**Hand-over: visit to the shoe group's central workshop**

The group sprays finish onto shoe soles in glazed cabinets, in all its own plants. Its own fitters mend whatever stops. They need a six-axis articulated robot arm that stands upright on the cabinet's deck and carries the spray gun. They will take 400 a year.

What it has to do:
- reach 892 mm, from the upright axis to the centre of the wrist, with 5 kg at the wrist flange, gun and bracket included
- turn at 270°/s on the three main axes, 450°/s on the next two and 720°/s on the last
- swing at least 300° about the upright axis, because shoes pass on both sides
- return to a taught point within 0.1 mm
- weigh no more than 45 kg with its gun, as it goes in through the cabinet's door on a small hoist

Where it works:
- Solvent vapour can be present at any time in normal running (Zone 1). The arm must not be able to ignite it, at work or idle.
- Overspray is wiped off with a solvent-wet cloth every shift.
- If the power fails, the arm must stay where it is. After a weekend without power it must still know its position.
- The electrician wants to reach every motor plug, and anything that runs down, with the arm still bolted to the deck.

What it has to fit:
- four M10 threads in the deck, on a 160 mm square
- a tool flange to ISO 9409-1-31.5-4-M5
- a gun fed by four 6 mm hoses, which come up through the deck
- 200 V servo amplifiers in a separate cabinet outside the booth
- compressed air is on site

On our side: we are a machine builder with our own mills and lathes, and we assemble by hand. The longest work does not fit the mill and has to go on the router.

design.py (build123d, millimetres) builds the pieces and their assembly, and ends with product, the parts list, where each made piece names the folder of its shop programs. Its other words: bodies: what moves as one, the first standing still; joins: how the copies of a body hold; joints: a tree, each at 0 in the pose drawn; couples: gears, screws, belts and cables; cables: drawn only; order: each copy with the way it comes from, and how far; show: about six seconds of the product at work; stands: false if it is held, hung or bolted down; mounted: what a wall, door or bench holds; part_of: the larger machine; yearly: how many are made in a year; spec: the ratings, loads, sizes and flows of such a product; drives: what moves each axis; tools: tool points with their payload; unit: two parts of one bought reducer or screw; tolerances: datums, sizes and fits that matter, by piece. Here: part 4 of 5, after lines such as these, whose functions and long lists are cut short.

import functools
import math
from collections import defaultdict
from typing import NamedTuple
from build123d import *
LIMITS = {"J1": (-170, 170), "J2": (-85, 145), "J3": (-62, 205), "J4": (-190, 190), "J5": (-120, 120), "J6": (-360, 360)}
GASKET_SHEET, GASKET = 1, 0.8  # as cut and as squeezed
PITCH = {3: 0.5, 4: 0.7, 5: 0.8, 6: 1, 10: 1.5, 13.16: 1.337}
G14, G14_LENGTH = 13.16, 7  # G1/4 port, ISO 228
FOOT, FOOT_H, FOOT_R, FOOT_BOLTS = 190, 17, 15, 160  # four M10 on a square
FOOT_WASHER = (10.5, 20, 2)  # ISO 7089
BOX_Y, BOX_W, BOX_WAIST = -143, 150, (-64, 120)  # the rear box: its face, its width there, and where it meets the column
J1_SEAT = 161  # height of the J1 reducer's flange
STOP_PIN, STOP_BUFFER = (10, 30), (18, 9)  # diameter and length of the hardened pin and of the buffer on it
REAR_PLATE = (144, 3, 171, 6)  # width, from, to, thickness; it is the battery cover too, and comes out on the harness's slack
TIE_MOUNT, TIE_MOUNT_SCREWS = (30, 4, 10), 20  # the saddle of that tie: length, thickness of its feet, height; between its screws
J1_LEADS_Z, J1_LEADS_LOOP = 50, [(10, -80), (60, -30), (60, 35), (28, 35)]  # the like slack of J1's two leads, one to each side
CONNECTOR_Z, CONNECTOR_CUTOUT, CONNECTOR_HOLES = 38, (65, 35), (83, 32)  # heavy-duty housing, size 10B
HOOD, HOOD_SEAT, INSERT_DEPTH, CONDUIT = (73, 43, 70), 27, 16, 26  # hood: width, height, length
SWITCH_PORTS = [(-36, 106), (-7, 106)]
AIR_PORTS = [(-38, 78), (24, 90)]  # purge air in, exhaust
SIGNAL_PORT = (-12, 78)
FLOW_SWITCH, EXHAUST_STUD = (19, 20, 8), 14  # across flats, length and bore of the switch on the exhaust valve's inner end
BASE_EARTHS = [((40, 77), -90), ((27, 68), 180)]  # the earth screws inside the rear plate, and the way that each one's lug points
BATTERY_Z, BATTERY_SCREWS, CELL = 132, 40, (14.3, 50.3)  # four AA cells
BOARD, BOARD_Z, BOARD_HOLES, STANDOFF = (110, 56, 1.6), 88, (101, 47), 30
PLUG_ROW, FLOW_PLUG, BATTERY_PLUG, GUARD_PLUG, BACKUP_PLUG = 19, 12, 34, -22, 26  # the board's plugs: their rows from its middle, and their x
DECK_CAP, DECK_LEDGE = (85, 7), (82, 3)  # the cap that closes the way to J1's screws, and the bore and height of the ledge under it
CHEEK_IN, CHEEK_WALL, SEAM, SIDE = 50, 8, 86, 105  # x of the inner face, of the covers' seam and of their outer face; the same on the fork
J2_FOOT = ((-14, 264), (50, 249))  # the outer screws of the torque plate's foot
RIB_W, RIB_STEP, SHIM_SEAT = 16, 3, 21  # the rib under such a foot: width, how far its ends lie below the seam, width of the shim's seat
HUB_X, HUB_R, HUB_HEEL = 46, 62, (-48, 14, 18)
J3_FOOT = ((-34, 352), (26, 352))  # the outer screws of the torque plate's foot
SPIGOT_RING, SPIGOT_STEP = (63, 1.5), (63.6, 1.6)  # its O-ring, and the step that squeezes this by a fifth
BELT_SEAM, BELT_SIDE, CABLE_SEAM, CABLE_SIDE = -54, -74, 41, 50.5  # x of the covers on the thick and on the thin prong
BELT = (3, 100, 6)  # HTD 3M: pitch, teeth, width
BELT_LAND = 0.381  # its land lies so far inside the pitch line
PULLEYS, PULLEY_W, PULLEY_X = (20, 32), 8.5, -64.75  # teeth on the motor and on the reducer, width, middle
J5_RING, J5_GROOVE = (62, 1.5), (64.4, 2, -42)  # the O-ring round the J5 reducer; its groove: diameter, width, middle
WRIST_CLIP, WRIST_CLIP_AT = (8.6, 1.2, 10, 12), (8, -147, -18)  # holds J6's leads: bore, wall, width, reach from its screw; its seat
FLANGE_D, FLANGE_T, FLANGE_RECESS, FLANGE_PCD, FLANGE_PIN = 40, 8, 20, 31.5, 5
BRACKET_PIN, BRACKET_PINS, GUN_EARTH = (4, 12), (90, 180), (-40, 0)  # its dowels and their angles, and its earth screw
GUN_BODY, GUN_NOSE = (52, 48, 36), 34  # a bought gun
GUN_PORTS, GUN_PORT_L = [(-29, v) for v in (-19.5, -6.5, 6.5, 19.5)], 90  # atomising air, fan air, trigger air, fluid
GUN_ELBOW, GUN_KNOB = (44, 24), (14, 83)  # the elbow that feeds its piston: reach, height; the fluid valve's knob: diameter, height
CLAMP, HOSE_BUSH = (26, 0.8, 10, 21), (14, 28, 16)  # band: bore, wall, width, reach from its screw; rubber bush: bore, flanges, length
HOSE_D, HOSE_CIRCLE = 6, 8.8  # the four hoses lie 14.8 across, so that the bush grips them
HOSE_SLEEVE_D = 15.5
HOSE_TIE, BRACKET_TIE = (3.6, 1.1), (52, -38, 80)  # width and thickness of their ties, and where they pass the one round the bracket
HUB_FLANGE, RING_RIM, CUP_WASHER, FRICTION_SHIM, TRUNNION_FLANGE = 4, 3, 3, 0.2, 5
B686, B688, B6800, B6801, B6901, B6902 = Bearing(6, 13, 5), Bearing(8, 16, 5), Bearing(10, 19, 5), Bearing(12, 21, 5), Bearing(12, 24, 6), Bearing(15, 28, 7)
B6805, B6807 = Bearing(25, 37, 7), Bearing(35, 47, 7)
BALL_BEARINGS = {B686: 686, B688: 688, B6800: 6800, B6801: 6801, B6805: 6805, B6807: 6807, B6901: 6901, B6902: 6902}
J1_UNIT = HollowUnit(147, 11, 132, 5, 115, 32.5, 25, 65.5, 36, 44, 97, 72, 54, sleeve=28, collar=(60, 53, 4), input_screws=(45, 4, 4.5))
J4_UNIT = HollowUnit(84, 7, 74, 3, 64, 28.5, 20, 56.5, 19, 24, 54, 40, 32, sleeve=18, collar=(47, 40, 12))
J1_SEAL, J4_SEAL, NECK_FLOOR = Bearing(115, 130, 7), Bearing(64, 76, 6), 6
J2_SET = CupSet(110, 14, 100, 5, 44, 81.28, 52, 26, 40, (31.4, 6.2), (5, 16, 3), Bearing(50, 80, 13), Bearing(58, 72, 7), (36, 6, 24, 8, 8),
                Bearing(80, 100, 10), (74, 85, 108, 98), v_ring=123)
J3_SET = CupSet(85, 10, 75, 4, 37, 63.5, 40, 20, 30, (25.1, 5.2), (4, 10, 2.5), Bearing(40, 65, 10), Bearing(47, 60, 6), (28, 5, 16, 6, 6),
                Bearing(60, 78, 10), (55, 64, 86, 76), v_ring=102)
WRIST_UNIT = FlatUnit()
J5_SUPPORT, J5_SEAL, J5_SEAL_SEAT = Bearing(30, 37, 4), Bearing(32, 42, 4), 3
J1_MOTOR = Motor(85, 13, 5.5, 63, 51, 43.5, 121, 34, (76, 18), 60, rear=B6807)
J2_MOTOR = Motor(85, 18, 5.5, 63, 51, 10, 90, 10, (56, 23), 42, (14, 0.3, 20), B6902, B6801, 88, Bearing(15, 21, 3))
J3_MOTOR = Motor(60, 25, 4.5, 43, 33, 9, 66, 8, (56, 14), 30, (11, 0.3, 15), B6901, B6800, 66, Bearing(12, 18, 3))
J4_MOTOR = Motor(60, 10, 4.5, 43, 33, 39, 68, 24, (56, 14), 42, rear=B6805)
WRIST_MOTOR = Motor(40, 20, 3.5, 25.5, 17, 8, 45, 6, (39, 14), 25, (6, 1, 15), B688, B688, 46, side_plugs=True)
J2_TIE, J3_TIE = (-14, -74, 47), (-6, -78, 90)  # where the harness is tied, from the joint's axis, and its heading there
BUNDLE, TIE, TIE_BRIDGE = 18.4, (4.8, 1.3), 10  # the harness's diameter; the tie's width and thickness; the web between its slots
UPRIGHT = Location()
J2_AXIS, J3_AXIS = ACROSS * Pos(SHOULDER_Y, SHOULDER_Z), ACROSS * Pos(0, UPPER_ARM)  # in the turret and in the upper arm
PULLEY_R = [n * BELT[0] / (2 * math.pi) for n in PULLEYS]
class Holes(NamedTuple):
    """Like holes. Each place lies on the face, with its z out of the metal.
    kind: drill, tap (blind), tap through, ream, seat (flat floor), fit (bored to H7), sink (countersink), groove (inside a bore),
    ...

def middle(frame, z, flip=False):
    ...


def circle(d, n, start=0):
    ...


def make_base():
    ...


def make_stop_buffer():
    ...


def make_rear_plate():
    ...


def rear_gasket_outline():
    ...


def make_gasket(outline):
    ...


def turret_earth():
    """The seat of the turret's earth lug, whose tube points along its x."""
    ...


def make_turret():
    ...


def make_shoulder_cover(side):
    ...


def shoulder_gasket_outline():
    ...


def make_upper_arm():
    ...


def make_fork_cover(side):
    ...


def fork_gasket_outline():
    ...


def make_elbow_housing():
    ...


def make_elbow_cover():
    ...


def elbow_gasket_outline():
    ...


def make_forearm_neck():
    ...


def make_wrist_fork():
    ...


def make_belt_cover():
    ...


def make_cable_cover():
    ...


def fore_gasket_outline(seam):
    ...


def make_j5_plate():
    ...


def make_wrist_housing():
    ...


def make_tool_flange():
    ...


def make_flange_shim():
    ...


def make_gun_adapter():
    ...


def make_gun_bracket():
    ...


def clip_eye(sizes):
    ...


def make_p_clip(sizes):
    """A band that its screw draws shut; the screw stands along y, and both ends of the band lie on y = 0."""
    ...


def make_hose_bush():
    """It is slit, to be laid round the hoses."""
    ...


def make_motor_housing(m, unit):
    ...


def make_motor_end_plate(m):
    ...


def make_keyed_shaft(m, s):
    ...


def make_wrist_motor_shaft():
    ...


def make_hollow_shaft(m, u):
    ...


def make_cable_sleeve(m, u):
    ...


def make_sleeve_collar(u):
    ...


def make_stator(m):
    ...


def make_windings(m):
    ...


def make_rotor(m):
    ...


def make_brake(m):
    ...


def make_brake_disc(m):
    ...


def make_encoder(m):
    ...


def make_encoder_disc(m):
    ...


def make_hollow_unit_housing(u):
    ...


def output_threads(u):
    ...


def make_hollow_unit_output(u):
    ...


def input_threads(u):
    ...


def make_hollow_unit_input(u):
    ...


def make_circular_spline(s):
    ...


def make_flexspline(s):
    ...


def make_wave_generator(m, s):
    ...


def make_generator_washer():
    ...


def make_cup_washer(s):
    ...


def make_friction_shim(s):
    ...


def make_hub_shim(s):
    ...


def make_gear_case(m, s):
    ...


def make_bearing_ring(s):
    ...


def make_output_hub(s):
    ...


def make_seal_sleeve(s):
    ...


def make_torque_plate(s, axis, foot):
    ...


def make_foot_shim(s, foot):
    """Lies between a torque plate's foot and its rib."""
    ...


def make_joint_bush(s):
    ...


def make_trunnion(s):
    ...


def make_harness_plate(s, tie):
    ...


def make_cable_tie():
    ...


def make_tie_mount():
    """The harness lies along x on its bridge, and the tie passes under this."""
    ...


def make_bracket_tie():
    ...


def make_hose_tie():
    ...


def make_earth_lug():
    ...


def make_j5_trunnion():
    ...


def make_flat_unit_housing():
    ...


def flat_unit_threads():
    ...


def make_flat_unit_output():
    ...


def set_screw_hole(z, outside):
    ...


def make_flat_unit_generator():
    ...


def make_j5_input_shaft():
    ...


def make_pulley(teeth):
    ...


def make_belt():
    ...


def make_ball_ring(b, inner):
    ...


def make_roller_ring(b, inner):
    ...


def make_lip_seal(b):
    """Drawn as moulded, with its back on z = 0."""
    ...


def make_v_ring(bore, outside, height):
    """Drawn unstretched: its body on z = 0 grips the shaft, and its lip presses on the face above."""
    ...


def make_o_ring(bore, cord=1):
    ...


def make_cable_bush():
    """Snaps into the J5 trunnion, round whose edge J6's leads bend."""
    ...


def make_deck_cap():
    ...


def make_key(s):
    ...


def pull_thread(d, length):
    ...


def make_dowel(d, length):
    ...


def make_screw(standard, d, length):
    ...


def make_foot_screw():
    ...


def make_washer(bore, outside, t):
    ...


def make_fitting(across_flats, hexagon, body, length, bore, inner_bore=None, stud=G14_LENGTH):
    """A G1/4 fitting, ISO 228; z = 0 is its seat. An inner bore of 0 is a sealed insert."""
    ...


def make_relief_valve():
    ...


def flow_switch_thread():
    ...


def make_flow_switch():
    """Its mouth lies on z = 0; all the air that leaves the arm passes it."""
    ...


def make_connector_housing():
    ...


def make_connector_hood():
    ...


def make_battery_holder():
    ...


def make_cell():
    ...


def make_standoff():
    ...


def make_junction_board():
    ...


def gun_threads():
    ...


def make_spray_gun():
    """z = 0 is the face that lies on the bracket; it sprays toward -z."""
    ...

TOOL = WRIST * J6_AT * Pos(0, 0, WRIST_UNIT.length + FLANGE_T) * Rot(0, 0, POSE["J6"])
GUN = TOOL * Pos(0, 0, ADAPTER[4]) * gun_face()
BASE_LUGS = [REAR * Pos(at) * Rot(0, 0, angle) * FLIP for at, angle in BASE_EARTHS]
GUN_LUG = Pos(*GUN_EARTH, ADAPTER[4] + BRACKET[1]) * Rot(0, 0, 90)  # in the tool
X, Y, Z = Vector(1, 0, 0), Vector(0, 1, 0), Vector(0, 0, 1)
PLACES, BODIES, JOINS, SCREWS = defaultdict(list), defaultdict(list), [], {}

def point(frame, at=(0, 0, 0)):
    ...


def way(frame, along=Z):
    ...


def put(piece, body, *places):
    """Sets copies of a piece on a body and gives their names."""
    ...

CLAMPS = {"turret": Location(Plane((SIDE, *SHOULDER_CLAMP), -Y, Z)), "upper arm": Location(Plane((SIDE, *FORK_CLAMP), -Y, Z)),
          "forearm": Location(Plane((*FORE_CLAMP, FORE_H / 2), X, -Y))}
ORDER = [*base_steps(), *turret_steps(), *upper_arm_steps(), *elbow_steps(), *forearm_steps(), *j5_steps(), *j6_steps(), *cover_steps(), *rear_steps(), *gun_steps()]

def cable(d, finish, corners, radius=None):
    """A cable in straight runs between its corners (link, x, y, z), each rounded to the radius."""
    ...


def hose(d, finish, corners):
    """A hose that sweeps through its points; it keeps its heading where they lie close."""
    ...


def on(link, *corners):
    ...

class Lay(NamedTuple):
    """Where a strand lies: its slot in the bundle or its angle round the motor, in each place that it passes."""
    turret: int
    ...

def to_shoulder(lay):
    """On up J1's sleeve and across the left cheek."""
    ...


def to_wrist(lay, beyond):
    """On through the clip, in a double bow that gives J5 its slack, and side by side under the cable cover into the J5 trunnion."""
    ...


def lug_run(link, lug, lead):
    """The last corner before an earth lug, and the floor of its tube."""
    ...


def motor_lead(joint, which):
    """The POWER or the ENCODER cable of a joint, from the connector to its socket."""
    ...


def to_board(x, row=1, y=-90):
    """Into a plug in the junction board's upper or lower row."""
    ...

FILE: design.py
def hose_points(k, spread=HOSE_CIRCLE):
    """From the floor through the three clamps to port k of the gun."""
    (u, v), loop, (tie_x, tie_y, tie_z) = circle(spread, 4, 45)[k], HOSE_LOOPS[k], BRACKET_TIE
    held = {link: on(link, *[point(at * clip_eye(CLAMP), (u, v, side * 10)) for side in (-1, 1)]) for link, at in CLAMPS.items()}
    port = ON_GUN * Pos(*GUN_PORTS[k], GUN_BODY[2] + GUN_PORT_L)
    side = point(port)[1]
    return [*on("base", *HOSE_FEET[k]), *on("turret", (121 + v, 6 - u, 215)), *held["turret"],
            *on("upper arm", (HOSE_BOW[0] + v, HOSE_BOW[1] - u, HOSE_BOW[2])), *held["upper arm"], *on("upper arm", (121 + v, -8 - u, 345), (120 + v, 10 - u, 404), (117 + v, 21 - u, 446), (86 + v, 56 - u, 476)),
            *on("elbow", (42 + u, 130, 102 + v), (-14 + u, 225, 92 + v)), *held["forearm"][::-1],
            *on("forearm", (58 + u, -26, 58 + v)), *on("wrist", (80 + u, 22, 22 + v), (74 + u, 68, -22 + v)),
            *on("tool", (22, 54 + v, 16 + u), (-38, 46 + v, 56 + u), (-58 + u, 0, 82 + v), (-24, -44 + v, 88 + u), (tie_x, tie_y + v, tie_z + u), (130, -30 + v, 52 + u),
                (240, -14 + v, 40 + u), (loop - 40, side / 2, 60), (loop, side, 112), (loop - 36, side, 148)),
            *on("tool", point(port, (0, 0, 10)), point(port, (0, 0, -10)))]


def hose_sleeve(start, end):
    """A smooth antistatic sleeve round the four hoses, between two of their points; it is slid on before they enter the gun."""
    whole = hose(HOSE_SLEEVE_D, "black plastic", hose_points(0, 0))
    return {**whole, "through": whole["through"][start:end + 1]}


def hose_tie_step(k):
    """A tie round the hoses' sleeve, at one of their points."""
    link, at, heading = hose_sleeve(k, k)["through"][0]
    along = Vector(heading)
    return {"put": put("Hose tie", link, Location(Plane(at, along, along.cross(Z).cross(along)))), "in_place": "tied"}


POWER, ENCODER = 0, 1
SLOTS = circle(13.8, 9, 10) + circle(5.2, 3, 30)
LAYS = {"J2": (Lay(1), Lay(7)), "J3": (Lay(11, 110, 5), Lay(0, 150, 1)), "J4": (Lay(8, 126, 4, 126), Lay(6, 86, 6, 114)),
        "J5": (Lay(9, 142, 3, 174, 2), Lay(10, 118, 2, 150, 3)), "J6": (Lay(3, 134, 0, 186, 4, 2), Lay(5, 94, 7, 162, 1, 1))}
PURGE_LAY, EARTH_LAY = Lay(4, 102, 8, 138, 0, 0), Lay(2)
UNDER_COVER = CABLE_SEAM + 3.3
INSERT_Y = BOX_Y - GASKET - REAR_PLATE[3] + INSERT_DEPTH
IN_SLEEVE = (0, 0, J1_SEAT - 60)
ON_GUN = TOOL.inverse() * GUN
HOSE_FEET = [((140, -128, 3), (118, -76, 110)), ((160, -132, 3), (124, -40, 110)), ((232, -112, 3), (150, -36, 100)), ((108, -104, 3), (104, -84, 110))]
HOSE_BOW = (156, -80, 140)  # beside the upper arm: the slack that J2 takes up between two clamps
HOSE_LOOPS = (334, 350, 386, 366)
PAIR = ((-1.25, "red rubber"), (1.25, "black rubber"))
PURGE_IN = (AIR_PORTS[0][0], BOX_Y, AIR_PORTS[0][1])
PURGE_END = on("wrist", (UNDER_COVER, -3.5, 4), (16, -10.5, 0), (6, -38, 0))  # behind the J6 encoder, the farthest place from the exhaust
FLOW_LEADS = (AIR_PORTS[1][0], BOX_Y + FLOW_SWITCH[1] - 4, AIR_PORTS[1][1] + FLOW_SWITCH[0] / 2)
ORDER += [hose_tie_step(k) for k in (9, 21, 24)]

# Supply, from the controller in its own cabinet, through the conduit and the heavy-duty connector, of whose 72 contacts 62 are used,
# 30 of the power module for motors and brakes and 32 of the signal module for encoders and back-up:
# - motors, 18 contacts: six servo amplifiers on 200 V; 9 A peak for J2, 6 A for J1 and J3, 3 A for J4 to J6;
# - brakes, 12 contacts: 24 V, 0.5 A each, switched by the controller's brake outputs; without power all six hold;
# - encoders, 30 contacts: 5 V, 0.1 A each, a serial pair and a screen;
# - back-up, 2 contacts: four AA cells (6 V) keep the turn counters. A resistor potted in their holder limits them to 65 mA, the junction board
#   adds a fuse and two blocking diodes, and the insert bridges this line to all six encoders, so it holds with the hood off;
# - earth: from the insert's earth terminal to each motor and to a screw in the rear plate, and from a second screw there to the turret; the other
#   links have it from the motors that they house. The gun has a wire of its own, which runs amid its hoses to the booth's earth bar.
#   A tail from each length of the hoses' sleeve is crimped to this wire, which leaves the sleeve by the gun through a punched hole.
# Each motor has two cables of thin-wall ETFE cores, with latching plugs. Power: phases and earth 4 x 0.5 and brake 2 x 0.14 mm2 in 4.5 mm, or for
# J4 to J6 4 x 0.25 and 2 x 0.14 in 4 mm. Encoder: 5 x 0.08 under a screen in 4 mm. The plugs of J2, J3 and J6 are reached through the trunnions,
# those of J1, J4 and J5 behind the rear plate, the elbow cover and the cable cover.
# Purge guard: each pressure switch and the flow switch has a loop of its own, through the signal socket to an intrinsically safe isolating amplifier
# in the cabinet (IEC 60947-5-6: 8.2 V, 8 mA at most); the board's resistors let this tell a short or a break from a contact. Each pressure switch
# lies in one stop channel, with the emergency stop and the door switches. Without pressure the cabinet opens all poles of motors, brakes and
# encoders, so that only these loops and the back-up stay live in the arm.
# Purge: 3 bar drive 70 l/min down the tube into the wrist housing, and back through every link to the exhaust. Power is given only when the flow
# switch, open at first, has stayed closed for 3 minutes, which is over ten times the arm's 10 l. Then the cabinet feeds only what the seals lose,
# and the exhaust valve shuts and keeps 10 to 50 mbar inside.
CABLES = [
    *[motor_lead(joint, which) for joint in LIMITS for which in (POWER, ENCODER)],
    cable(4, "blue plastic", [*on("base", PURGE_IN, (PURGE_IN[0], -124, PURGE_IN[2]), (PURGE_IN[0], -124, CONNECTOR_Z), (-8, -70, CONNECTOR_Z), (24, -58, CONNECTOR_Z + 5)),
                              *to_wrist(PURGE_LAY, PURGE_END)[2:]], 12.1),
    cable(2.5, "green plastic", [*lug_run("base", BASE_LUGS[0], 14)[::-1], *on("base", (BASE_EARTHS[0][0][0], -114, 49), (17, -114, 49), (17, INSERT_Y, 49))]),
    cable(2.5, "green plastic", [*lug_run("base", BASE_LUGS[1], 13)[::-1], *on("base", (0, -122, BASE_EARTHS[1][0][1]), (6, -122, J1_LEADS_Z)),
                                 *to_shoulder(EARTH_LAY)[1:-3], *lug_run("turret", turret_earth(), 14)]),
    cable(4, "blue rubber", on("base", (SIGNAL_PORT[0], BOX_Y, SIGNAL_PORT[1]), (SIGNAL_PORT[0], -122, SIGNAL_PORT[1]), (GUARD_PLUG, -122, 42.5), (GUARD_PLUG, -82, 42.5),
                               *to_board(GUARD_PLUG, -1, -82))),
    cable(3, "blue rubber", on("base", (BACKUP_PLUG, INSERT_Y, CONNECTOR_Z), (BACKUP_PLUG, -82, CONNECTOR_Z), *to_board(BACKUP_PLUG, -1, -82))),
    *[cable(1.6, finish, on("base", (x + u, BOX_Y, z), (x + u, -122, z), (x + u, -122, 124), (x + u, -90, 124), *to_board(x + u))) for x, z in SWITCH_PORTS for u, finish in PAIR],
    *[cable(1.6, finish, on("base", (FLOW_LEADS[0] + u, *FLOW_LEADS[1:]), (FLOW_LEADS[0] + u, FLOW_LEADS[1], 124), (FLOW_PLUG + u, -90, 124), *to_board(FLOW_PLUG + u)))
      for u, finish in PAIR],
    *[cable(1.6, finish, on("base", (BATTERY_PLUG + u, BOX_Y + 10, BATTERY_Z), (BATTERY_PLUG + u, -90, BATTERY_Z), *to_board(BATTERY_PLUG + u))) for u, finish in PAIR],
    cable(CONDUIT, "grey plastic", on("base", *[(0, INSERT_Y - INSERT_DEPTH - HOOD_SEAT - HOOD[2] - y, CONNECTOR_Z) for y in (32, 70)])),
    *[hose(HOSE_D, finish, hose_points(k)) for k, finish in enumerate(("black rubber", "blue plastic", "white plastic", "white plastic"))],
    hose(2, "green plastic", [*on("base", *[(x - 2, y + 4, z) for x, y, z in HOSE_FEET[0]]), *hose_points(0, 0)[2:21], *lug_run("tool", GUN_LUG, 6)]),
    cable(4, "black rubber", on("tool", *[point(ON_GUN, (x, 0, z)) for x, z in ((GUN_ELBOW[0], GUN_ELBOW[1] + 12), (GUN_ELBOW[0] + 14, GUN_BODY[2] + GUN_PORT_L - 10),
                                                                              (12, GUN_BODY[2] + GUN_PORT_L - 10))]), 32),
    hose_sleeve(8, 13), hose_sleeve(16, 25),
]


if __name__ == "__main__":
    assembly = Compound(children=[
        PLACES["Base"][0] * make_base(),  # Base-1
        *[place * make_washer(*FOOT_WASHER) for place in PLACES["Washer M10"]],  # Washer M10
        PLACES["Tie mount"][0] * make_tie_mount(),  # Tie mount-1
        PLACES["J1 reducer housing"][0] * make_hollow_unit_housing(J1_UNIT),  # J1 reducer housing-1
        PLACES["J1 reducer output"][0] * make_hollow_unit_output(J1_UNIT),  # J1 reducer output-1
        PLACES["J1 reducer input"][0] * make_hollow_unit_input(J1_UNIT),  # J1 reducer input-1
        PLACES["J1 motor shaft"][0] * make_hollow_shaft(J1_MOTOR, J1_UNIT),  # J1 motor shaft-1
        PLACES["J1 rotor"][0] * make_rotor(J1_MOTOR),  # J1 rotor-1
        PLACES["J1 motor housing"][0] * make_motor_housing(J1_MOTOR, J1_UNIT),  # J1 motor housing-1
        PLACES["J1 stator"][0] * make_stator(J1_MOTOR),  # J1 stator-1
        PLACES["J1 windings"][0] * make_windings(J1_MOTOR),  # J1 windings-1
        PLACES["J1 brake"][0] * make_brake(J1_MOTOR),  # J1 brake-1
        PLACES["J1 brake disc"][0] * make_brake_disc(J1_MOTOR),  # J1 brake disc-1
        PLACES["J1 encoder"][0] * make_encoder(J1_MOTOR),  # J1 encoder-1
        PLACES["J1 encoder disc"][0] * make_encoder_disc(J1_MOTOR),  # J1 encoder disc-1
        PLACES["Bearing 6807 outer ring"][0] * make_ball_ring(B6807, False),  # Bearing 6807 outer ring-1
        PLACES["Bearing 6807 inner ring"][0] * make_ball_ring(B6807, True),  # Bearing 6807 inner ring-1
        PLACES["Dowel 10x30"][0] * make_dowel(*STOP_PIN),  # Dowel 10x30-1
        PLACES["Stop buffer"][0] * make_stop_buffer(),  # Stop buffer-1
        PLACES["J1 lip seal"][0] * make_lip_seal(J1_SEAL),  # J1 lip seal-1
        PLACES["Turret"][0] * make_turret(),  # Turret-1
        PLACES["J1 cable sleeve"][0] * make_cable_sleeve(J1_MOTOR, J1_UNIT),  # J1 cable sleeve-1
        PLACES["J1 sleeve collar"][0] * make_sleeve_collar(J1_UNIT),  # J1 sleeve collar-1
        PLACES["Deck cap"][0] * make_deck_cap(),  # Deck cap-1
        *[place * make_earth_lug() for place in PLACES["Earth lug"]],  # Earth lug
        PLACES["Upper arm"][0] * make_upper_arm(),  # Upper arm-1
        PLACES["J2 support bearing outer ring"][0] * make_roller_ring(J2_SET.support, False),  # J2 support bearing outer ring-1
        PLACES["J2 support bearing inner ring"][0] * make_roller_ring(J2_SET.support, True),  # J2 support bearing inner ring-1
        PLACES["J2 left V-ring"][0] * make_v_ring(J2_SET.trunnion[1], J2_SET.left_v_ring, CHEEK_IN - HUB_X),  # J2 left V-ring-1
        PLACES["J2 trunnion"][0] * make_trunnion(J2_SET),  # J2 trunnion-1
        PLACES["J2 cable bush"][0] * make_joint_bush(J2_SET),  # J2 cable bush-1
        PLACES["J2 harness plate"][0] * make_harness_plate(J2_SET, J2_TIE),  # J2 harness plate-1
        *[place * make_cable_tie() for place in PLACES["Cable tie"]],  # Cable tie
        PLACES["J2 right V-ring"][0] * make_v_ring(J2_SET.case_d, J2_SET.v_ring, CHEEK_IN - HUB_X),  # J2 right V-ring-1
        PLACES["J2 motor housing"][0] * make_motor_housing(J2_MOTOR, J2_SET),  # J2 motor housing-1
        PLACES["J2 stator"][0] * make_stator(J2_MOTOR),  # J2 stator-1
        PLACES["J2 windings"][0] * make_windings(J2_MOTOR),  # J2 windings-1
        PLACES["J2 motor shaft"][0] * make_keyed_shaft(J2_MOTOR, J2_SET),  # J2 motor shaft-1
        PLACES["J2 rotor"][0] * make_rotor(J2_MOTOR),  # J2 rotor-1
        PLACES["Bearing 6902 outer ring"][0] * make_ball_ring(B6902, False),  # Bearing 6902 outer ring-1
        PLACES["Bearing 6902 inner ring"][0] * make_ball_ring(B6902, True),  # Bearing 6902 inner ring-1
        PLACES["Bearing 6801 outer ring"][0] * make_ball_ring(B6801, False),  # Bearing 6801 outer ring-1
        PLACES["Bearing 6801 inner ring"][0] * make_ball_ring(B6801, True),  # Bearing 6801 inner ring-1
        PLACES["J2 motor end plate"][0] * make_motor_end_plate(J2_MOTOR),  # J2 motor end plate-1
        PLACES["J2 brake"][0] * make_brake(J2_MOTOR),  # J2 brake-1
        PLACES["J2 brake disc"][0] * make_brake_disc(J2_MOTOR),  # J2 brake disc-1
        PLACES["J2 encoder"][0] * make_encoder(J2_MOTOR),  # J2 encoder-1
        PLACES["J2 encoder disc"][0] * make_encoder_disc(J2_MOTOR),  # J2 encoder disc-1
        PLACES["J2 motor seal"][0] * make_lip_seal(J2_MOTOR.seal),  # J2 motor seal-1
        *[place * make_o_ring(J2_MOTOR.plate) for place in PLACES["J2 O-ring"]],  # J2 O-ring
        PLACES["J2 key"][0] * make_key(J2_SET),  # J2 key-1
        PLACES["J2 wave generator"][0] * make_wave_generator(J2_MOTOR, J2_SET),  # J2 wave generator-1
        *[place * make_generator_washer() for place in PLACES["Generator washer"]],  # Generator washer
        PLACES["J2 gear case"][0] * make_gear_case(J2_MOTOR, J2_SET),  # J2 gear case-1
        PLACES["J2 output hub"][0] * make_output_hub(J2_SET),  # J2 output hub-1
        PLACES["J2 roller bearing outer ring"][0] * make_roller_ring(J2_SET.bearing, False),  # J2 roller bearing outer ring-1
        PLACES["J2 roller bearing inner ring"][0] * make_roller_ring(J2_SET.bearing, True),  # J2 roller bearing inner ring-1
        PLACES["J2 friction shim"][0] * make_friction_shim(J2_SET),  # J2 friction shim-1
        PLACES["J2 flexspline"][0] * make_flexspline(J2_SET),  # J2 flexspline-1
        PLACES["J2 cup washer"][0] * make_cup_washer(J2_SET),  # J2 cup washer-1
        PLACES["J2 seal sleeve"][0] * make_seal_sleeve(J2_SET),  # J2 seal sleeve-1
        PLACES["J2 bearing ring"][0] * make_bearing_ring(J2_SET),  # J2 bearing ring-1
        PLACES["J2 lip seal"][0] * make_lip_seal(J2_SET.seal),  # J2 lip seal-1
        PLACES["J2 circular spline"][0] * make_circular_spline(J2_SET),  # J2 circular spline-1
        PLACES["J2 hub shim"][0] * make_hub_shim(J2_SET),  # J2 hub shim-1
        PLACES["J2 foot shim"][0] * make_foot_shim(J2_SET, J2_FOOT),  # J2 foot shim-1
        PLACES["J2 torque plate"][0] * make_torque_plate(J2_SET, J2_AXIS, J2_FOOT),  # J2 torque plate-1
        *[place * make_dowel(8, 20) for place in PLACES["Dowel 8x20"]],  # Dowel 8x20
        *[place * make_dowel(6, 18) for place in PLACES["Dowel 6x18"]],  # Dowel 6x18
        PLACES["Elbow housing"][0] * make_elbow_housing(),  # Elbow housing-1
        PLACES["J3 support bearing outer ring"][0] * make_roller_ring(J3_SET.support, False),  # J3 support bearing outer ring-1
        PLACES["J3 support bearing inner ring"][0] * make_roller_ring(J3_SET.support, True),  # J3 support bearing inner ring-1
        PLACES["J3 left V-ring"][0] * make_v_ring(J3_SET.trunnion[1], J3_SET.left_v_ring, CHEEK_IN - HUB_X),  # J3 left V-ring-1
        PLACES["J3 trunnion"][0] * make_trunnion(J3_SET),  # J3 trunnion-1
        PLACES["J3 cable bush"][0] * make_joint_bush(J3_SET),  # J3 cable bush-1
        PLACES["J3 harness plate"][0] * make_harness_plate(J3_SET, J3_TIE),  # J3 harness plate-1
        PLACES["J3 right V-ring"][0] * make_v_ring(J3_SET.case_d, J3_SET.v_ring, CHEEK_IN - HUB_X),  # J3 right V-ring-1
        PLACES["J3 motor housing"][0] * make_motor_housing(J3_MOTOR, J3_SET),  # J3 motor housing-1
        PLACES["J3 stator"][0] * make_stator(J3_MOTOR),  # J3 stator-1
        PLACES["J3 windings"][0] * make_windings(J3_MOTOR),  # J3 windings-1
        PLACES["J3 motor shaft"][0] * make_keyed_shaft(J3_MOTOR, J3_SET),  # J3 motor shaft-1
        PLACES["J3 rotor"][0] * make_rotor(J3_MOTOR),  # J3 rotor-1
        PLACES["Bearing 6901 outer ring"][0] * make_ball_ring(B6901, False),  # Bearing 6901 outer ring-1
        PLACES["Bearing 6901 inner ring"][0] * make_ball_ring(B6901, True),  # Bearing 6901 inner ring-1
        PLACES["Bearing 6800 outer ring"][0] * make_ball_ring(B6800, False),  # Bearing 6800 outer ring-1
        PLACES["Bearing 6800 inner ring"][0] * make_ball_ring(B6800, True),  # Bearing 6800 inner ring-1
        PLACES["J3 motor end plate"][0] * make_motor_end_plate(J3_MOTOR),  # J3 motor end plate-1
        PLACES["J3 brake"][0] * make_brake(J3_MOTOR),  # J3 brake-1
        PLACES["J3 brake disc"][0] * make_brake_disc(J3_MOTOR),  # J3 brake disc-1
        PLACES["J3 encoder"][0] * make_encoder(J3_MOTOR),  # J3 encoder-1
        PLACES["J3 encoder disc"][0] * make_encoder_disc(J3_MOTOR),  # J3 encoder disc-1
        PLACES["J3 motor seal"][0] * make_lip_seal(J3_MOTOR.seal),  # J3 motor seal-1
        *[place * make_o_ring(J3_MOTOR.plate) for place in PLACES["J3 O-ring"]],  # J3 O-ring
        PLACES["J3 key"][0] * make_key(J3_SET),  # J3 key-1
        PLACES["J3 wave generator"][0] * make_wave_generator(J3_MOTOR, J3_SET),  # J3 wave generator-1
        PLACES["J3 gear case"][0] * make_gear_case(J3_MOTOR, J3_SET),  # J3 gear case-1
        PLACES["J3 output hub"][0] * make_output_hub(J3_SET),  # J3 output hub-1
        PLACES["J3 roller bearing outer ring"][0] * make_roller_ring(J3_SET.bearing, False),  # J3 roller bearing outer ring-1
        PLACES["J3 roller bearing inner ring"][0] * make_roller_ring(J3_SET.bearing, True),  # J3 roller bearing inner ring-1
        PLACES["J3 friction shim"][0] * make_friction_shim(J3_SET),  # J3 friction shim-1
        PLACES["J3 flexspline"][0] * make_flexspline(J3_SET),  # J3 flexspline-1
        PLACES["J3 cup washer"][0] * make_cup_washer(J3_SET),  # J3 cup washer-1
        PLACES["J3 seal sleeve"][0] * make_seal_sleeve(J3_SET),  # J3 seal sleeve-1
        PLACES["J3 bearing ring"][0] * make_bearing_ring(J3_SET),  # J3 bearing ring-1
        PLACES["J3 lip seal"][0] * make_lip_seal(J3_SET.seal),  # J3 lip seal-1
        PLACES["J3 circular spline"][0] * make_circular_spline(J3_SET),  # J3 circular spline-1
        PLACES["J3 hub shim"][0] * make_hub_shim(J3_SET),  # J3 hub shim-1
        PLACES["J3 foot shim"][0] * make_foot_shim(J3_SET, J3_FOOT),  # J3 foot shim-1
        PLACES["J3 torque plate"][0] * make_torque_plate(J3_SET, J3_AXIS, J3_FOOT),  # J3 torque plate-1
        *[place * make_dowel(5, 16) for place in PLACES["Dowel 5x16"]],  # Dowel 5x16
        PLACES["J4 reducer housing"][0] * make_hollow_unit_housing(J4_UNIT),  # J4 reducer housing-1
        PLACES["J4 reducer output"][0] * make_hollow_unit_output(J4_UNIT),  # J4 reducer output-1
        PLACES["J4 reducer input"][0] * make_hollow_unit_input(J4_UNIT),  # J4 reducer input-1

        PLACES["J4 motor shaft"][0] * make_hollow_shaft(J4_MOTOR, J4_UNIT),  # J4 motor shaft-1
        PLACES["J4 rotor"][0] * make_rotor(J4_MOTOR),  # J4 rotor-1
        PLACES["Bearing 6805 outer ring"][0] * make_ball_ring(B6805, False),  # Bearing 6805 outer ring-1
        PLACES["Bearing 6805 inner ring"][0] * make_ball_ring(B6805, True),  # Bearing 6805 inner ring-1
        PLACES["J4 motor housing"][0] * make_motor_housing(J4_MOTOR, J4_UNIT),  # J4 motor housing-1
        PLACES["J4 stator"][0] * make_stator(J4_MOTOR),  # J4 stator-1
        PLACES["J4 windings"][0] * make_windings(J4_MOTOR),  # J4 windings-1
        PLACES["J4 brake"][0] * make_brake(J4_MOTOR),  # J4 brake-1
        PLACES["J4 brake disc"][0] * make_brake_disc(J4_MOTOR),  # J4 brake disc-1
        PLACES["J4 encoder"][0] * make_encoder(J4_MOTOR),  # J4 encoder-1
        PLACES["J4 encoder disc"][0] * make_encoder_disc(J4_MOTOR),  # J4 encoder disc-1
        PLACES["Forearm neck"][0] * make_forearm_neck(),  # Forearm neck-1
        PLACES["J4 lip seal"][0] * make_lip_seal(J4_SEAL),  # J4 lip seal-1
        PLACES["J4 cable sleeve"][0] * make_cable_sleeve(J4_MOTOR, J4_UNIT),  # J4 cable sleeve-1
        PLACES["J4 sleeve collar"][0] * make_sleeve_collar(J4_UNIT),  # J4 sleeve collar-1
        PLACES["Spigot O-ring"][0] * make_o_ring(*SPIGOT_RING),  # Spigot O-ring-1
        PLACES["Wrist fork"][0] * make_wrist_fork(),  # Wrist fork-1
        *[place * make_dowel(4, 12) for place in PLACES["Dowel 4x12"]],  # Dowel 4x12
        PLACES["J5 O-ring"][0] * make_o_ring(*J5_RING),  # J5 O-ring-1
        PLACES["Cable clip"][0] * make_p_clip(WRIST_CLIP),  # Cable clip-1
        PLACES["J5 input shaft"][0] * make_j5_input_shaft(),  # J5 input shaft-1
        *[place * make_flat_unit_generator() for place in PLACES["Wrist wave generator"]],  # Wrist wave generator
        *[place * make_ball_ring(B686, False) for place in PLACES["Bearing 686 outer ring"]],  # Bearing 686 outer ring
        *[place * make_ball_ring(B686, True) for place in PLACES["Bearing 686 inner ring"]],  # Bearing 686 inner ring
        PLACES["J5 plate"][0] * make_j5_plate(),  # J5 plate-1
        *[place * make_o_ring(WRIST_MOTOR.plate) for place in PLACES["Wrist O-ring"]],  # Wrist O-ring
        *[place * make_flat_unit_housing() for place in PLACES["Wrist reducer housing"]],  # Wrist reducer housing
        *[place * make_flat_unit_output() for place in PLACES["Wrist reducer output"]],  # Wrist reducer output
        *[place * make_motor_housing(WRIST_MOTOR, WRIST_UNIT) for place in PLACES["Wrist motor housing"]],  # Wrist motor housing
        *[place * make_stator(WRIST_MOTOR) for place in PLACES["Wrist stator"]],  # Wrist stator
        *[place * make_windings(WRIST_MOTOR) for place in PLACES["Wrist windings"]],  # Wrist windings
        *[place * make_wrist_motor_shaft() for place in PLACES["Wrist motor shaft"]],  # Wrist motor shaft
        *[place * make_rotor(WRIST_MOTOR) for place in PLACES["Wrist rotor"]],  # Wrist rotor
        *[place * make_ball_ring(B688, False) for place in PLACES["Bearing 688 outer ring"]],  # Bearing 688 outer ring
        *[place * make_ball_ring(B688, True) for place in PLACES["Bearing 688 inner ring"]],  # Bearing 688 inner ring
        *[place * make_motor_end_plate(WRIST_MOTOR) for place in PLACES["Wrist motor end plate"]],  # Wrist motor end plate
        *[place * make_brake(WRIST_MOTOR) for place in PLACES["Wrist brake"]],  # Wrist brake
        *[place * make_brake_disc(WRIST_MOTOR) for place in PLACES["Wrist brake disc"]],  # Wrist brake disc
        *[place * make_encoder(WRIST_MOTOR) for place in PLACES["Wrist encoder"]],  # Wrist encoder
        *[place * make_encoder_disc(WRIST_MOTOR) for place in PLACES["Wrist encoder disc"]],  # Wrist encoder disc
        *[place * make_washer(3.2, 7, 0.5) for place in PLACES["Washer M3"]],  # Washer M3
        PLACES["Motor pulley"][0] * make_pulley(PULLEYS[0]),  # Motor pulley-1
        PLACES["Reducer pulley"][0] * make_pulley(PULLEYS[1]),  # Reducer pulley-1
        PLACES["J5 belt"][0] * make_belt(),  # J5 belt-1
        PLACES["Wrist housing"][0] * make_wrist_housing(),  # Wrist housing-1
        PLACES["J5 support bearing outer ring"][0] * make_roller_ring(J5_SUPPORT, False),  # J5 support bearing outer ring-1
        PLACES["J5 support bearing inner ring"][0] * make_roller_ring(J5_SUPPORT, True),  # J5 support bearing inner ring-1
        PLACES["J5 lip seal"][0] * make_lip_seal(J5_SEAL),  # J5 lip seal-1
        PLACES["J5 trunnion"][0] * make_j5_trunnion(),  # J5 trunnion-1
        PLACES["Cable bush"][0] * make_cable_bush(),  # Cable bush-1
        PLACES["Flange shim"][0] * make_flange_shim(),  # Flange shim-1
        PLACES["Tool flange"][0] * make_tool_flange(),  # Tool flange-1
        *[place * make_gasket(shoulder_gasket_outline()) for place in PLACES["Shoulder gasket"]],  # Shoulder gasket
        PLACES["Left shoulder cover"][0] * make_shoulder_cover(-1),  # Left shoulder cover-1
        *[place * make_gasket(fork_gasket_outline()) for place in PLACES["Fork gasket"]],  # Fork gasket
        PLACES["Left fork cover"][0] * make_fork_cover(-1),  # Left fork cover-1
        PLACES["Right shoulder cover"][0] * make_shoulder_cover(1),  # Right shoulder cover-1
        PLACES["Right fork cover"][0] * make_fork_cover(1),  # Right fork cover-1
        PLACES["Elbow gasket"][0] * make_gasket(elbow_gasket_outline()),  # Elbow gasket-1
        PLACES["Elbow cover"][0] * make_elbow_cover(),  # Elbow cover-1
        PLACES["Belt cover gasket"][0] * make_gasket(fore_gasket_outline(BELT_SEAM)),  # Belt cover gasket-1
        PLACES["Belt cover"][0] * make_belt_cover(),  # Belt cover-1
        PLACES["Cable cover gasket"][0] * make_gasket(fore_gasket_outline(CABLE_SEAM)),  # Cable cover gasket-1
        PLACES["Cable cover"][0] * make_cable_cover(),  # Cable cover-1
        PLACES["Rear plate"][0] * make_rear_plate(),  # Rear plate-1
        PLACES["Connector housing"][0] * make_connector_housing(),  # Connector housing-1
        *[place * make_fitting(19, 6, 16, 20, 2) for place in PLACES["Pressure switch"]],  # Pressure switch
        PLACES["Purge inlet"][0] * make_fitting(17, 6, 14, 36, 8, 4),  # Purge inlet-1
        PLACES["Exhaust valve"][0] * make_fitting(17, 6, 16, 50, 8, stud=EXHAUST_STUD),  # Exhaust valve-1
        PLACES["Flow switch"][0] * make_flow_switch(),  # Flow switch-1
        PLACES["Signal socket"][0] * make_fitting(17, 4, 12, 16, 8, 0),  # Signal socket-1
        PLACES["Battery holder"][0] * make_battery_holder(),  # Battery holder-1
        *[place * make_cell() for place in PLACES["Cell"]],  # Cell
        *[place * make_standoff() for place in PLACES["Standoff"]],  # Standoff
        PLACES["Junction board"][0] * make_junction_board(),  # Junction board-1
        PLACES["Rear gasket"][0] * make_gasket(rear_gasket_outline()),  # Rear gasket-1
        PLACES["Connector hood"][0] * make_connector_hood(),  # Connector hood-1
        PLACES["Relief valve"][0] * make_relief_valve(),  # Relief valve-1
        PLACES["Gun bracket"][0] * make_gun_bracket(),  # Gun bracket-1
        PLACES["Spray gun"][0] * make_spray_gun(),  # Spray gun-1
        PLACES["Gun adapter"][0] * make_gun_adapter(),  # Gun adapter-1
        *[place * make_p_clip(CLAMP) for place in PLACES["Hose clamp"]],  # Hose clamp
        *[place * make_hose_bush() for place in PLACES["Hose bush"]],  # Hose bush
        PLACES["Bracket tie"][0] * make_bracket_tie(),  # Bracket tie-1
        *[place * make_hose_tie() for place in PLACES["Hose tie"]],  # Hose tie
        *[place * make_screw("ISO4026", 3, 4) for place in PLACES["Set screw M3x4"]],  # Set screw M3x4
        *[place * make_screw("ISO4762", 3, 25) for place in PLACES["Cap screw M3x25"]],  # Cap screw M3x25
        *[place * make_foot_screw() for place in PLACES["Foot screw"]],  # Foot screw
        *[place * make_screw("ISO4762", 4, 22) for place in PLACES["Cap screw M4x22"]],  # Cap screw M4x22
        *[place * make_screw("ISO4762", 5, 30) for place in PLACES["Cap screw M5x30"]],  # Cap screw M5x30
        *[place * make_screw("ISO4762", 5, 14) for place in PLACES["Cap screw M5x14"]],  # Cap screw M5x14
        *[place * make_screw("ISO4762", 5, 8) for place in PLACES["Cap screw M5x8"]],  # Cap screw M5x8
        *[place * make_screw("ISO4762", 3, 12) for place in PLACES["Cap screw M3x12"]],  # Cap screw M3x12
        *[place * make_screw("ISO4762", 4, 12) for place in PLACES["Cap screw M4x12"]],  # Cap screw M4x12
        PLACES["Button screw M4x5"][0] * make_screw("ISO7380", 4, 5),  # Button screw M4x5-1
        *[place * make_screw("ISO4762", 4, 6) for place in PLACES["Cap screw M4x6"]],  # Cap screw M4x6
        *[place * make_screw("ISO4762", 4, 8) for place in PLACES["Cap screw M4x8"]],  # Cap screw M4x8
        *[place * make_screw("ISO4762", 4, 14) for place in PLACES["Cap screw M4x14"]],  # Cap screw M4x14
        *[place * make_screw("ISO4762", 3, 30) for place in PLACES["Cap screw M3x30"]],  # Cap screw M3x30
        *[place * make_screw("ISO4762", 4, 10) for place in PLACES["Cap screw M4x10"]],  # Cap screw M4x10
        *[place * make_screw("ISO4762", 5, 20) for place in PLACES["Cap screw M5x20"]],  # Cap screw M5x20
        *[place * make_screw("ISO4762", 5, 75) for place in PLACES["Cap screw M5x75"]],  # Cap screw M5x75
        *[place * make_screw("ISO4762", 6, 20) for place in PLACES["Cap screw M6x20"]],  # Cap screw M6x20
        *[place * make_screw("ISO4762", 3, 20) for place in PLACES["Cap screw M3x20"]],  # Cap screw M3x20
        *[place * make_screw("ISO4762", 4, 16) for place in PLACES["Cap screw M4x16"]],  # Cap screw M4x16
        *[place * make_screw("ISO4762", 4, 65) for place in PLACES["Cap screw M4x65"]],  # Cap screw M4x65
        *[place * make_screw("ISO4762", 5, 16) for place in PLACES["Cap screw M5x16"]],  # Cap screw M5x16
        *[place * make_screw("ISO4762", 3, 10) for place in PLACES["Cap screw M3x10"]],  # Cap screw M3x10
        *[place * make_screw("ISO10642", 4, 14) for place in PLACES["Countersunk screw M4x14"]],  # Countersunk screw M4x14
        *[place * make_screw("ISO4762", 3, 22) for place in PLACES["Cap screw M3x22"]],  # Cap screw M3x22
        *[place * make_screw("ISO4762", 3, 8) for place in PLACES["Cap screw M3x8"]],  # Cap screw M3x8
        *[place * make_screw("ISO4762", 3, 6) for place in PLACES["Cap screw M3x6"]],  # Cap screw M3x6
        *[place * make_screw("ISO7380", 3, 6) for place in PLACES["Button screw M3x6"]],  # Button screw M3x6
        *[place * make_screw("ISO4762", 5, 12) for place in PLACES["Cap screw M5x12"]],  # Cap screw M5x12
    ])


# ================================================================== the product
def made(folder, material, finish):
    return {"folder": folder, "material": material, "finish": finish}


def bought(name, material, finish, grams, threads=()):
    return {"bought": name, "material": material, "finish": finish, "grams": grams, **({"threads": list(threads)} if threads else {})}


def threads(holes, male=False):
    """The threads of a bought piece, from its table of holes."""
    return [{"male": male, "d": holes.d, "pitch": PITCH[holes.d], "from": point(p), "to": point(p, (0, 0, -holes.depth))} for p in holes.places]


def stud(d, length):
    return threads(Holes("seat", d, length, [UPRIGHT]), True)


def motor_pieces(tag, m, torque, holding, grams):
    stator, windings, rotor, brake, encoder = grams
    motor = f"frameless torque motor {m.od} x {m.stack}, bore {m.rotor_bore}, {torque} N m, 200 V winding"
    brake_name = f"spring-applied brake {holding} N m, 24 V, bore {m.tail}, {m.brake[0]} x {m.brake[1]}, with the motor's latching socket"
    encoder_name = f"absolute encoder {m.encoder}, bore {m.tail}, 17 bit, battery-backed turn counter, 5 V"
    folder = tag.lower()
    return {f"{tag} motor housing": made(f"{folder}_motor_housing", "aluminium 6061-T6", "aluminium"),
            f"{tag} motor shaft": made(f"{folder}_motor_shaft", SHAFT_STEEL, "bright steel"),
            **({f"{tag} motor end plate": made(f"{folder}_motor_end_plate", "aluminium 6061-T6", "aluminium")} if m.nose else {}),
            f"{tag} stator": bought(motor, "laminated silicon steel", "steel", stator), f"{tag} windings": bought(motor, "copper, potted", "copper", windings),
            f"{tag} rotor": bought(motor, "steel ring with neodymium magnets", "nickel", rotor),
            f"{tag} brake": bought(brake_name, "steel", "blackened steel", round(0.9 * brake)), f"{tag} brake disc": bought(brake_name, "steel", "steel", round(0.1 * brake)),
            f"{tag} encoder": bought(encoder_name, "PBT", "red plastic", round(0.7 * encoder)), f"{tag} encoder disc": bought(encoder_name, "steel", "steel", round(0.3 * encoder))}


def hollow_pieces(joint, u, name, grams):
    name = f"strain wave reducer, hollow unit {name}, bore {u.bore}"
    return {f"{joint} reducer housing": bought(name, "alloy steel", "grey steel", grams[0]),
            f"{joint} reducer output": bought(name, "bearing steel", "bright steel", grams[1], threads(output_threads(u))),
            f"{joint} reducer input": bought(name, "alloy steel", "bright steel", grams[2], [t for holes in input_threads(u) for t in threads(holes)]),
            f"{joint} sleeve collar": made(f"{joint.lower()}_sleeve_collar", "aluminium 7075-T6", "aluminium"),
            f"{joint} cable sleeve": made(f"{joint.lower()}_cable_sleeve", "stainless steel 304", "stainless steel")}


def bearing_pieces(piece, kind, b, rating, grams):
    name = f"{kind} bearing {b.d} x {b.od} x {b.b}, {rating}"
    return {f"{piece} {which} ring": bought(name, "bearing steel", "ground steel", g) for which, g in zip(("outer", "inner"), grams)}


def rubber(name, grams):
    return bought(f"{name}, FKM", "rubber FKM", "black rubber", grams)


def shaft_seal(b):
    return rubber(f"rotary shaft seal {b.d} x {b.od} x {b.b}, type A", round((b.od**2 - b.d**2) * b.b / 700, 1))


def dowel_pin(d, length):
    pull = pull_thread(d, length)
    standard = "DIN 7979 D, with a pulling thread and an air flat" if pull else "ISO 8734"
    grams = 0.00616 * (d**2 * length - sum(h.d**2 * h.depth for h in pull))
    return bought(f"hardened dowel pin {d} m6 x {length}, steel, {standard}", "hardened steel", "ground steel", round(grams, 1), [t for h in pull for t in threads(h)])


def friction_shim(outside, bore):
    return bought(f"friction shim {outside} x {bore} x {FRICTION_SHIM}, diamond-coated, friction 0.5", "steel", "grey steel", round((outside**2 - bore**2) / 950, 1))


def foot_shim(foot):
    length = round(math.dist(*foot) + RIB_W)
    return bought(f"friction shim {length} x {RIB_W} x {FRICTION_SHIM}, diamond-coated, friction 0.5", "steel", "grey steel", round(length * RIB_W / 820, 1))


def cup_pieces(joint, m, s, name, grams):
    name, folder, (width, length, _) = f"strain wave reducer, cup component set {name}, hub inside the cup", joint.lower(), s.key
    return {f"{joint} circular spline": bought(name, "cast iron", "grey steel", grams[0]), f"{joint} flexspline": bought(name, "alloy steel", "bright steel", grams[1]),
            f"{joint} wave generator": bought(name, "bearing steel", "bright steel", grams[2]),
            **{f"{joint} {piece}": made(f"{folder}_{piece.replace(' ', '_')}", material, finish) for piece, material, finish in (
                ("gear case", "steel C45", "blackened steel"), ("bearing ring", "aluminium 7075-T6", "aluminium"), ("trunnion", "aluminium 7075-T6", "aluminium"),
                ("output hub", SHAFT_STEEL, "bright steel"), ("seal sleeve", SHAFT_STEEL, "ground steel"),
                ("cup washer", "steel C45", "zinc steel"), ("torque plate", "structural steel S355", "zinc steel"),
                ("harness plate", "aluminium 5052-H32", "aluminium"))},
            f"{joint} cable bush": made(f"{folder}_cable_bush", "PA6", "white plastic"),
            f"{joint} friction shim": friction_shim(s.boss, s.boss_bore), f"{joint} hub shim": friction_shim(s.bearing.d - 1, s.out[2]),
            f"{joint} key": bought(f"parallel key DIN6885 A {width} x {width} x {length}, steel C45", "steel C45", "bright steel", round(0.0073 * width**2 * length, 1)),
            f"{joint} O-ring": {"bought": f"ORING {m.plate}x1"},
            f"{joint} lip seal": shaft_seal(s.seal), f"{joint} motor seal": shaft_seal(m.seal),
            f"{joint} right V-ring": rubber(f"V-ring axial seal {s.case_d:g} x {s.v_ring} x 4", round(s.od / 12)),
            f"{joint} left V-ring": rubber(f"V-ring axial seal {s.trunnion[1]} x {s.left_v_ring} x 4", round(s.od / 12))}


WHITE, BLACK, SHAFT_STEEL = "white paint", "black paint", "alloy steel 42CrMo4"
WRIST_REDUCER = "strain wave reducer, flat unit 17, 50 to 1, 16 N m, with the lip seal of its output"
PLUG = "heavy-duty connector 10B, modular crimp insert with earth, 36 power contacts 250 V 10 A and 36 signal contacts for 0.08 to 0.5 mm2"
HOSE_CLAMP = f"P-clip {CLAMP[0]} x {CLAMP[2]}, M4, with a slit rubber bush of bore {HOSE_BUSH[0]}"
PIECES = {
    "Base": made("base", "aluminium A356", BLACK),
    "Rear plate": made("rear_plate", "aluminium 5052-H32", BLACK),
    **{piece: made(piece.lower().replace(" ", "_"), "aluminium A356", WHITE) for piece in (
        "Turret", "Left shoulder cover", "Right shoulder cover", "Upper arm", "Left fork cover", "Right fork cover", "Elbow housing", "Elbow cover",
        "Wrist fork", "Belt cover", "Cable cover", "Wrist housing")},
    **{piece: made(piece.lower().replace(" ", "_"), "rubber FKM", "light grey rubber") for piece in (
        "Rear gasket", "Shoulder gasket", "Fork gasket", "Elbow gasket", "Belt cover gasket", "Cable cover gasket")},
    "Forearm neck": made("forearm_neck", "aluminium 6061-T6", WHITE),
    "J5 plate": made("j5_plate", "aluminium 6061-T6", "aluminium"),
    "J5 trunnion": made("j5_trunnion", "aluminium 7075-T6", "aluminium"),
    "J5 input shaft": made("j5_input_shaft", SHAFT_STEEL, "bright steel"),
    "Generator washer": made("generator_washer", "steel C45", "zinc steel"),
    "Tool flange": made("tool_flange", "stainless steel 303", "stainless steel"),
    "Gun adapter": made("gun_adapter", "aluminium 6061-T6", "aluminium"),
    "Gun bracket": made("gun_bracket", "stainless steel 304", "stainless steel"),
    "Junction board": made("junction_board", "FR4", "green"),
    **motor_pieces("J1", J1_MOTOR, 1.4, 1.5, (164, 168, 120, 480, 70)),
    **motor_pieces("J2", J2_MOTOR, 2, 2.6, (227, 169, 156, 400, 35)),
    **motor_pieces("J3", J3_MOTOR, 1.1, 1.3, (170, 110, 115, 250, 18)),
    **motor_pieces("J4", J4_MOTOR, 0.5, 0.5, (68, 70, 54, 205, 35)),
    **motor_pieces("Wrist", WRIST_MOTOR, 0.26, 0.3, (70, 42, 40, 120, 15)),
    **hollow_pieces("J1", J1_UNIT, "32, 80 to 1, 118 N m", (3060, 900, 400)),
    **hollow_pieces("J4", J4_UNIT, "17, 50 to 1, 16 N m", (680, 200, 120)),
    **cup_pieces("J2", J2_MOTOR, J2_SET, "32, 100 to 1, 137 N m", (445, 178, 267)),
    **cup_pieces("J3", J3_MOTOR, J3_SET, "25, 80 to 1, 63 N m", (210, 84, 126)),
    "Wrist reducer housing": bought(WRIST_REDUCER, "alloy steel", "bright steel", 230),
    "Wrist reducer output": bought(WRIST_REDUCER, "bearing steel", "bright steel", 105, threads(flat_unit_threads())),
    "Wrist wave generator": bought(WRIST_REDUCER, "bearing steel", "bright steel", 55, threads(set_screw_hole(WRIST_UNIT.set_screw, WRIST_UNIT.hub))),
    "Wrist O-ring": {"bought": f"ORING {WRIST_MOTOR.plate}x1"},
    "Spigot O-ring": {"bought": "ORING {}x{}".format(*SPIGOT_RING)},
    "J5 O-ring": {"bought": "ORING {}x{}".format(*J5_RING)},
    "Flange shim": friction_shim(FLANGE_D - 1, WRIST_UNIT.pilot),
    "J2 foot shim": foot_shim(J2_FOOT), "J3 foot shim": foot_shim(J3_FOOT),
    **{f"Dowel {d}x{length}": dowel_pin(d, length) for d, length in (BRACKET_PIN, (5, 16), (6, 18), (8, 20), STOP_PIN)},
    **bearing_pieces("J2 roller bearing", "crossed roller", J2_SET.bearing, "split inner ring, 20.9 kN", (157, 113)),
    **bearing_pieces("J3 roller bearing", "crossed roller", J3_SET.bearing, "split inner ring, 10.6 kN", (93, 67)),
    **bearing_pieces("J2 support bearing", "thin section", J2_SET.support, "radial, sealed", (70, 82)),
    **bearing_pieces("J3 support bearing", "thin section", J3_SET.support, "radial, sealed", (49, 55)),
    **bearing_pieces("J5 support bearing", "thin section", J5_SUPPORT, "radial, 6706", (4, 4)),
    **bearing_pieces("Bearing 6807", "deep groove ball", B6807, "sealed", (19, 10)),
    **{f"Bearing {size} {which} ring": {"bought": f"BEARING {size}"} for b, size in BALL_BEARINGS.items() if b != B6807 for which in ("outer", "inner")},  # all sealed, 2RS
    **{piece: bought(f"timing pulley HTD 3M, {teeth} teeth, {BELT[2]} mm belt, bore {B686.d}, without hub", "aluminium 6061", "aluminium", round(teeth**2 / 65),
                     threads(set_screw_hole(0, 2 * (r - BELT_LAND)))) for piece, teeth, r in zip(("Motor pulley", "Reducer pulley"), PULLEYS, PULLEY_R)},
    "J5 belt": {**bought(f"timing belt round-tooth 3 mm, {BELT[2]} wide, endless, {BELT[0] * BELT[1]} long, {BELT[1]} teeth", "rubber", "black rubber", 4), "flexible": True},
    "Stop buffer": bought(f"buffer sleeve {STOP_PIN[0]} x {STOP_BUFFER[0]} x {STOP_BUFFER[1]}, polyurethane, 90 Shore A", "polyurethane rubber", "black rubber", 2),
    "J1 lip seal": shaft_seal(J1_SEAL), "J4 lip seal": shaft_seal(J4_SEAL), "J5 lip seal": shaft_seal(J5_SEAL),
    "Deck cap": bought("sealing cap {} x {}, rubber-covered steel".format(*DECK_CAP), "rubber FKM", WHITE, 48),
    "Cable bush": bought("snap bush 24 x 26, for a wall of 16", "PA6", "white plastic", 1.5),
    "Cable tie": bought("harness tie, nylon, {} x {}, drawn tight over its plate".format(*TIE), "PA66", "white plastic", 1),
    "Tie mount": bought(f"saddle mount for a harness tie, two holes for M4, {TIE_MOUNT_SCREWS} apart", "aluminium", "aluminium", 4),
    "Cable clip": bought(f"P-clip {WRIST_CLIP[0]} x {WRIST_CLIP[2]}, M4, nylon", "PA66", "white plastic", 0.8),
    "Hose clamp": bought(HOSE_CLAMP, "stainless steel 304", "stainless steel", 7), "Hose bush": bought(HOSE_CLAMP, "rubber NBR", "black rubber", 8),
    **{piece: {**bought("harness tie, nylon, {} x {}, drawn tight round the {}".format(*HOSE_TIE, what), "PA66", "black plastic", 0.6), "flexible": True}
       for piece, what in (("Bracket tie", "bracket"), ("Hose tie", "sleeve"))},
    "Earth lug": bought("bare ring terminal 2.5 mm2, M4", "copper, tinned", "tin", 1.2),
    "Connector housing": bought(PLUG, "aluminium", "grey paint", 260),
    "Connector hood": bought(PLUG, "aluminium", "light grey paint", 380),
    "Pressure switch": bought("pressure switch G1/4, 10 mbar, normally open, gold contact for 8.2 V 8 mA, leads on the inner side", "brass", "nickel", 60, stud(G14, G14_LENGTH)),
    "Purge inlet": bought("push-in pneumatic bulkhead reducer G1/4, 8 mm tube outside, 4 mm inside, 10 bar", "brass", "nickel", 34, stud(G14, G14_LENGTH)),
    "Exhaust valve": bought("pneumatic check valve G1/4 with spark arrester, opens outward at 50 mbar", "brass", "nickel", 55, stud(G14, EXHAUST_STUD)),
    "Flow switch": bought("pneumatic flow switch G1/4, reed contact for 8.2 V 8 mA, closes above 40 l/min of air", "brass", "nickel", 36, threads(flow_switch_thread())),
    "Signal socket": bought("circular panel socket M12, 8 poles, G1/4 mounting thread, 30 V 2 A", "brass", "nickel", 22, stud(G14, G14_LENGTH)),
    "Relief valve": bought("relief valve G1/4, opens at 100 mbar", "brass", "nickel", 35, stud(G14, G14_LENGTH)),
    "Battery holder": bought("battery holder 4 x AA, two by two, leads, 6 V, with a potted 100 ohm resistor", "PP", "black plastic", 22),
    "Cell": {"bought": "CELL AA"},
    "Standoff": bought(f"hexagon spacer M3 x {STANDOFF}, with a stud of 6", "brass", "brass", 6.7,
                       stud(3, 6) + threads(Holes("seat", 3, 6, middle(UPRIGHT, STANDOFF)))),
    "Spray gun": bought("automatic air spray gun, 1 mm nozzle, 6 bar, four 6 mm push-in ports", "aluminium", "grey steel", 520, threads(gun_threads())),
    "Washer M3": {"bought": "ISO7089 M3"},
    "Washer M10": {"bought": "ISO7089 M10"},
    "Foot screw": {**bought("hexagon socket cap screw M10 x 35, class 12.9, zinc flake to ISO 10683, drawn down to the deck", "steel", "zinc flake steel", 32, stud(10, FOOT_H + FOOT_WASHER[2])),
                   "hosted": True},  # its thread is in the booth's deck
    **{piece: {"bought": f"{standard} M{d}x{length}"} for piece, (standard, d, length) in SCREWS.items()},
}

# A drive is rated at the lesser of its reducer's torque and its motor's torque x reduction x 0.7; J5 has the belt's 1.6 besides.
# Weight and payload ask 128 N m of J2 and 49 of J3; through the same gear losses their brakes hold 370 and 150.
# With their friction shims the output screws of J2, J3 and J6 hold 780, 430 and 150 N m; J5's twelve hold 95.
# The controller brakes all six axes within their limits. J1 also has a buffered hard stop, whose pin and buffer are renewed after a crash.
# joint: the link before, the link that moves, its axis, reduction, rated and peak N m, degrees a second
AXES = {"J1": ("base", "turret", Z, -80, 78, 235, 270), "J2": ("turret", "upper arm", -X, 100, 137, 333, 270), "J3": ("upper arm", "elbow", X, 80, 61, 137, 270),
        "J4": ("elbow", "forearm", Y, -50, 16, 34, 450), "J5": ("forearm", "wrist", X, -50, 14, 34, 450), "J6": ("wrist", "tool", Z, -50, 9, 27, 720)}
# joint: the link that houses its motor, the wave generator and the output, the stator and the rotor
GEARS = {"J1": ("base", "J1 reducer input-1", "J1 reducer output-1", "J1 stator-1", "J1 rotor-1"),
         "J2": ("upper arm", "J2 wave generator-1", "J2 flexspline-1", "J2 stator-1", "J2 rotor-1"),
         "J3": ("elbow", "J3 wave generator-1", "J3 flexspline-1", "J3 stator-1", "J3 rotor-1"),
         "J4": ("elbow", "J4 reducer input-1", "J4 reducer output-1", "J4 stator-1", "J4 rotor-1"),
         "J5": ("forearm", "Wrist wave generator-1", "Wrist reducer output-1", "Wrist stator-1", "Wrist rotor-1"),
         "J6": ("wrist", "Wrist wave generator-2", "Wrist reducer output-2", "Wrist stator-2", "Wrist rotor-2")}


def hinge(name, on, moves, frame, axis, **more):
    return {"name": name, "type": "hinge", "on": on, "moves": moves, "at": point(frame), "axis": way(frame, axis), **more}


def fast_shaft(joint):
    return "J5 input" if joint == "J5" else f"{joint} rotor"
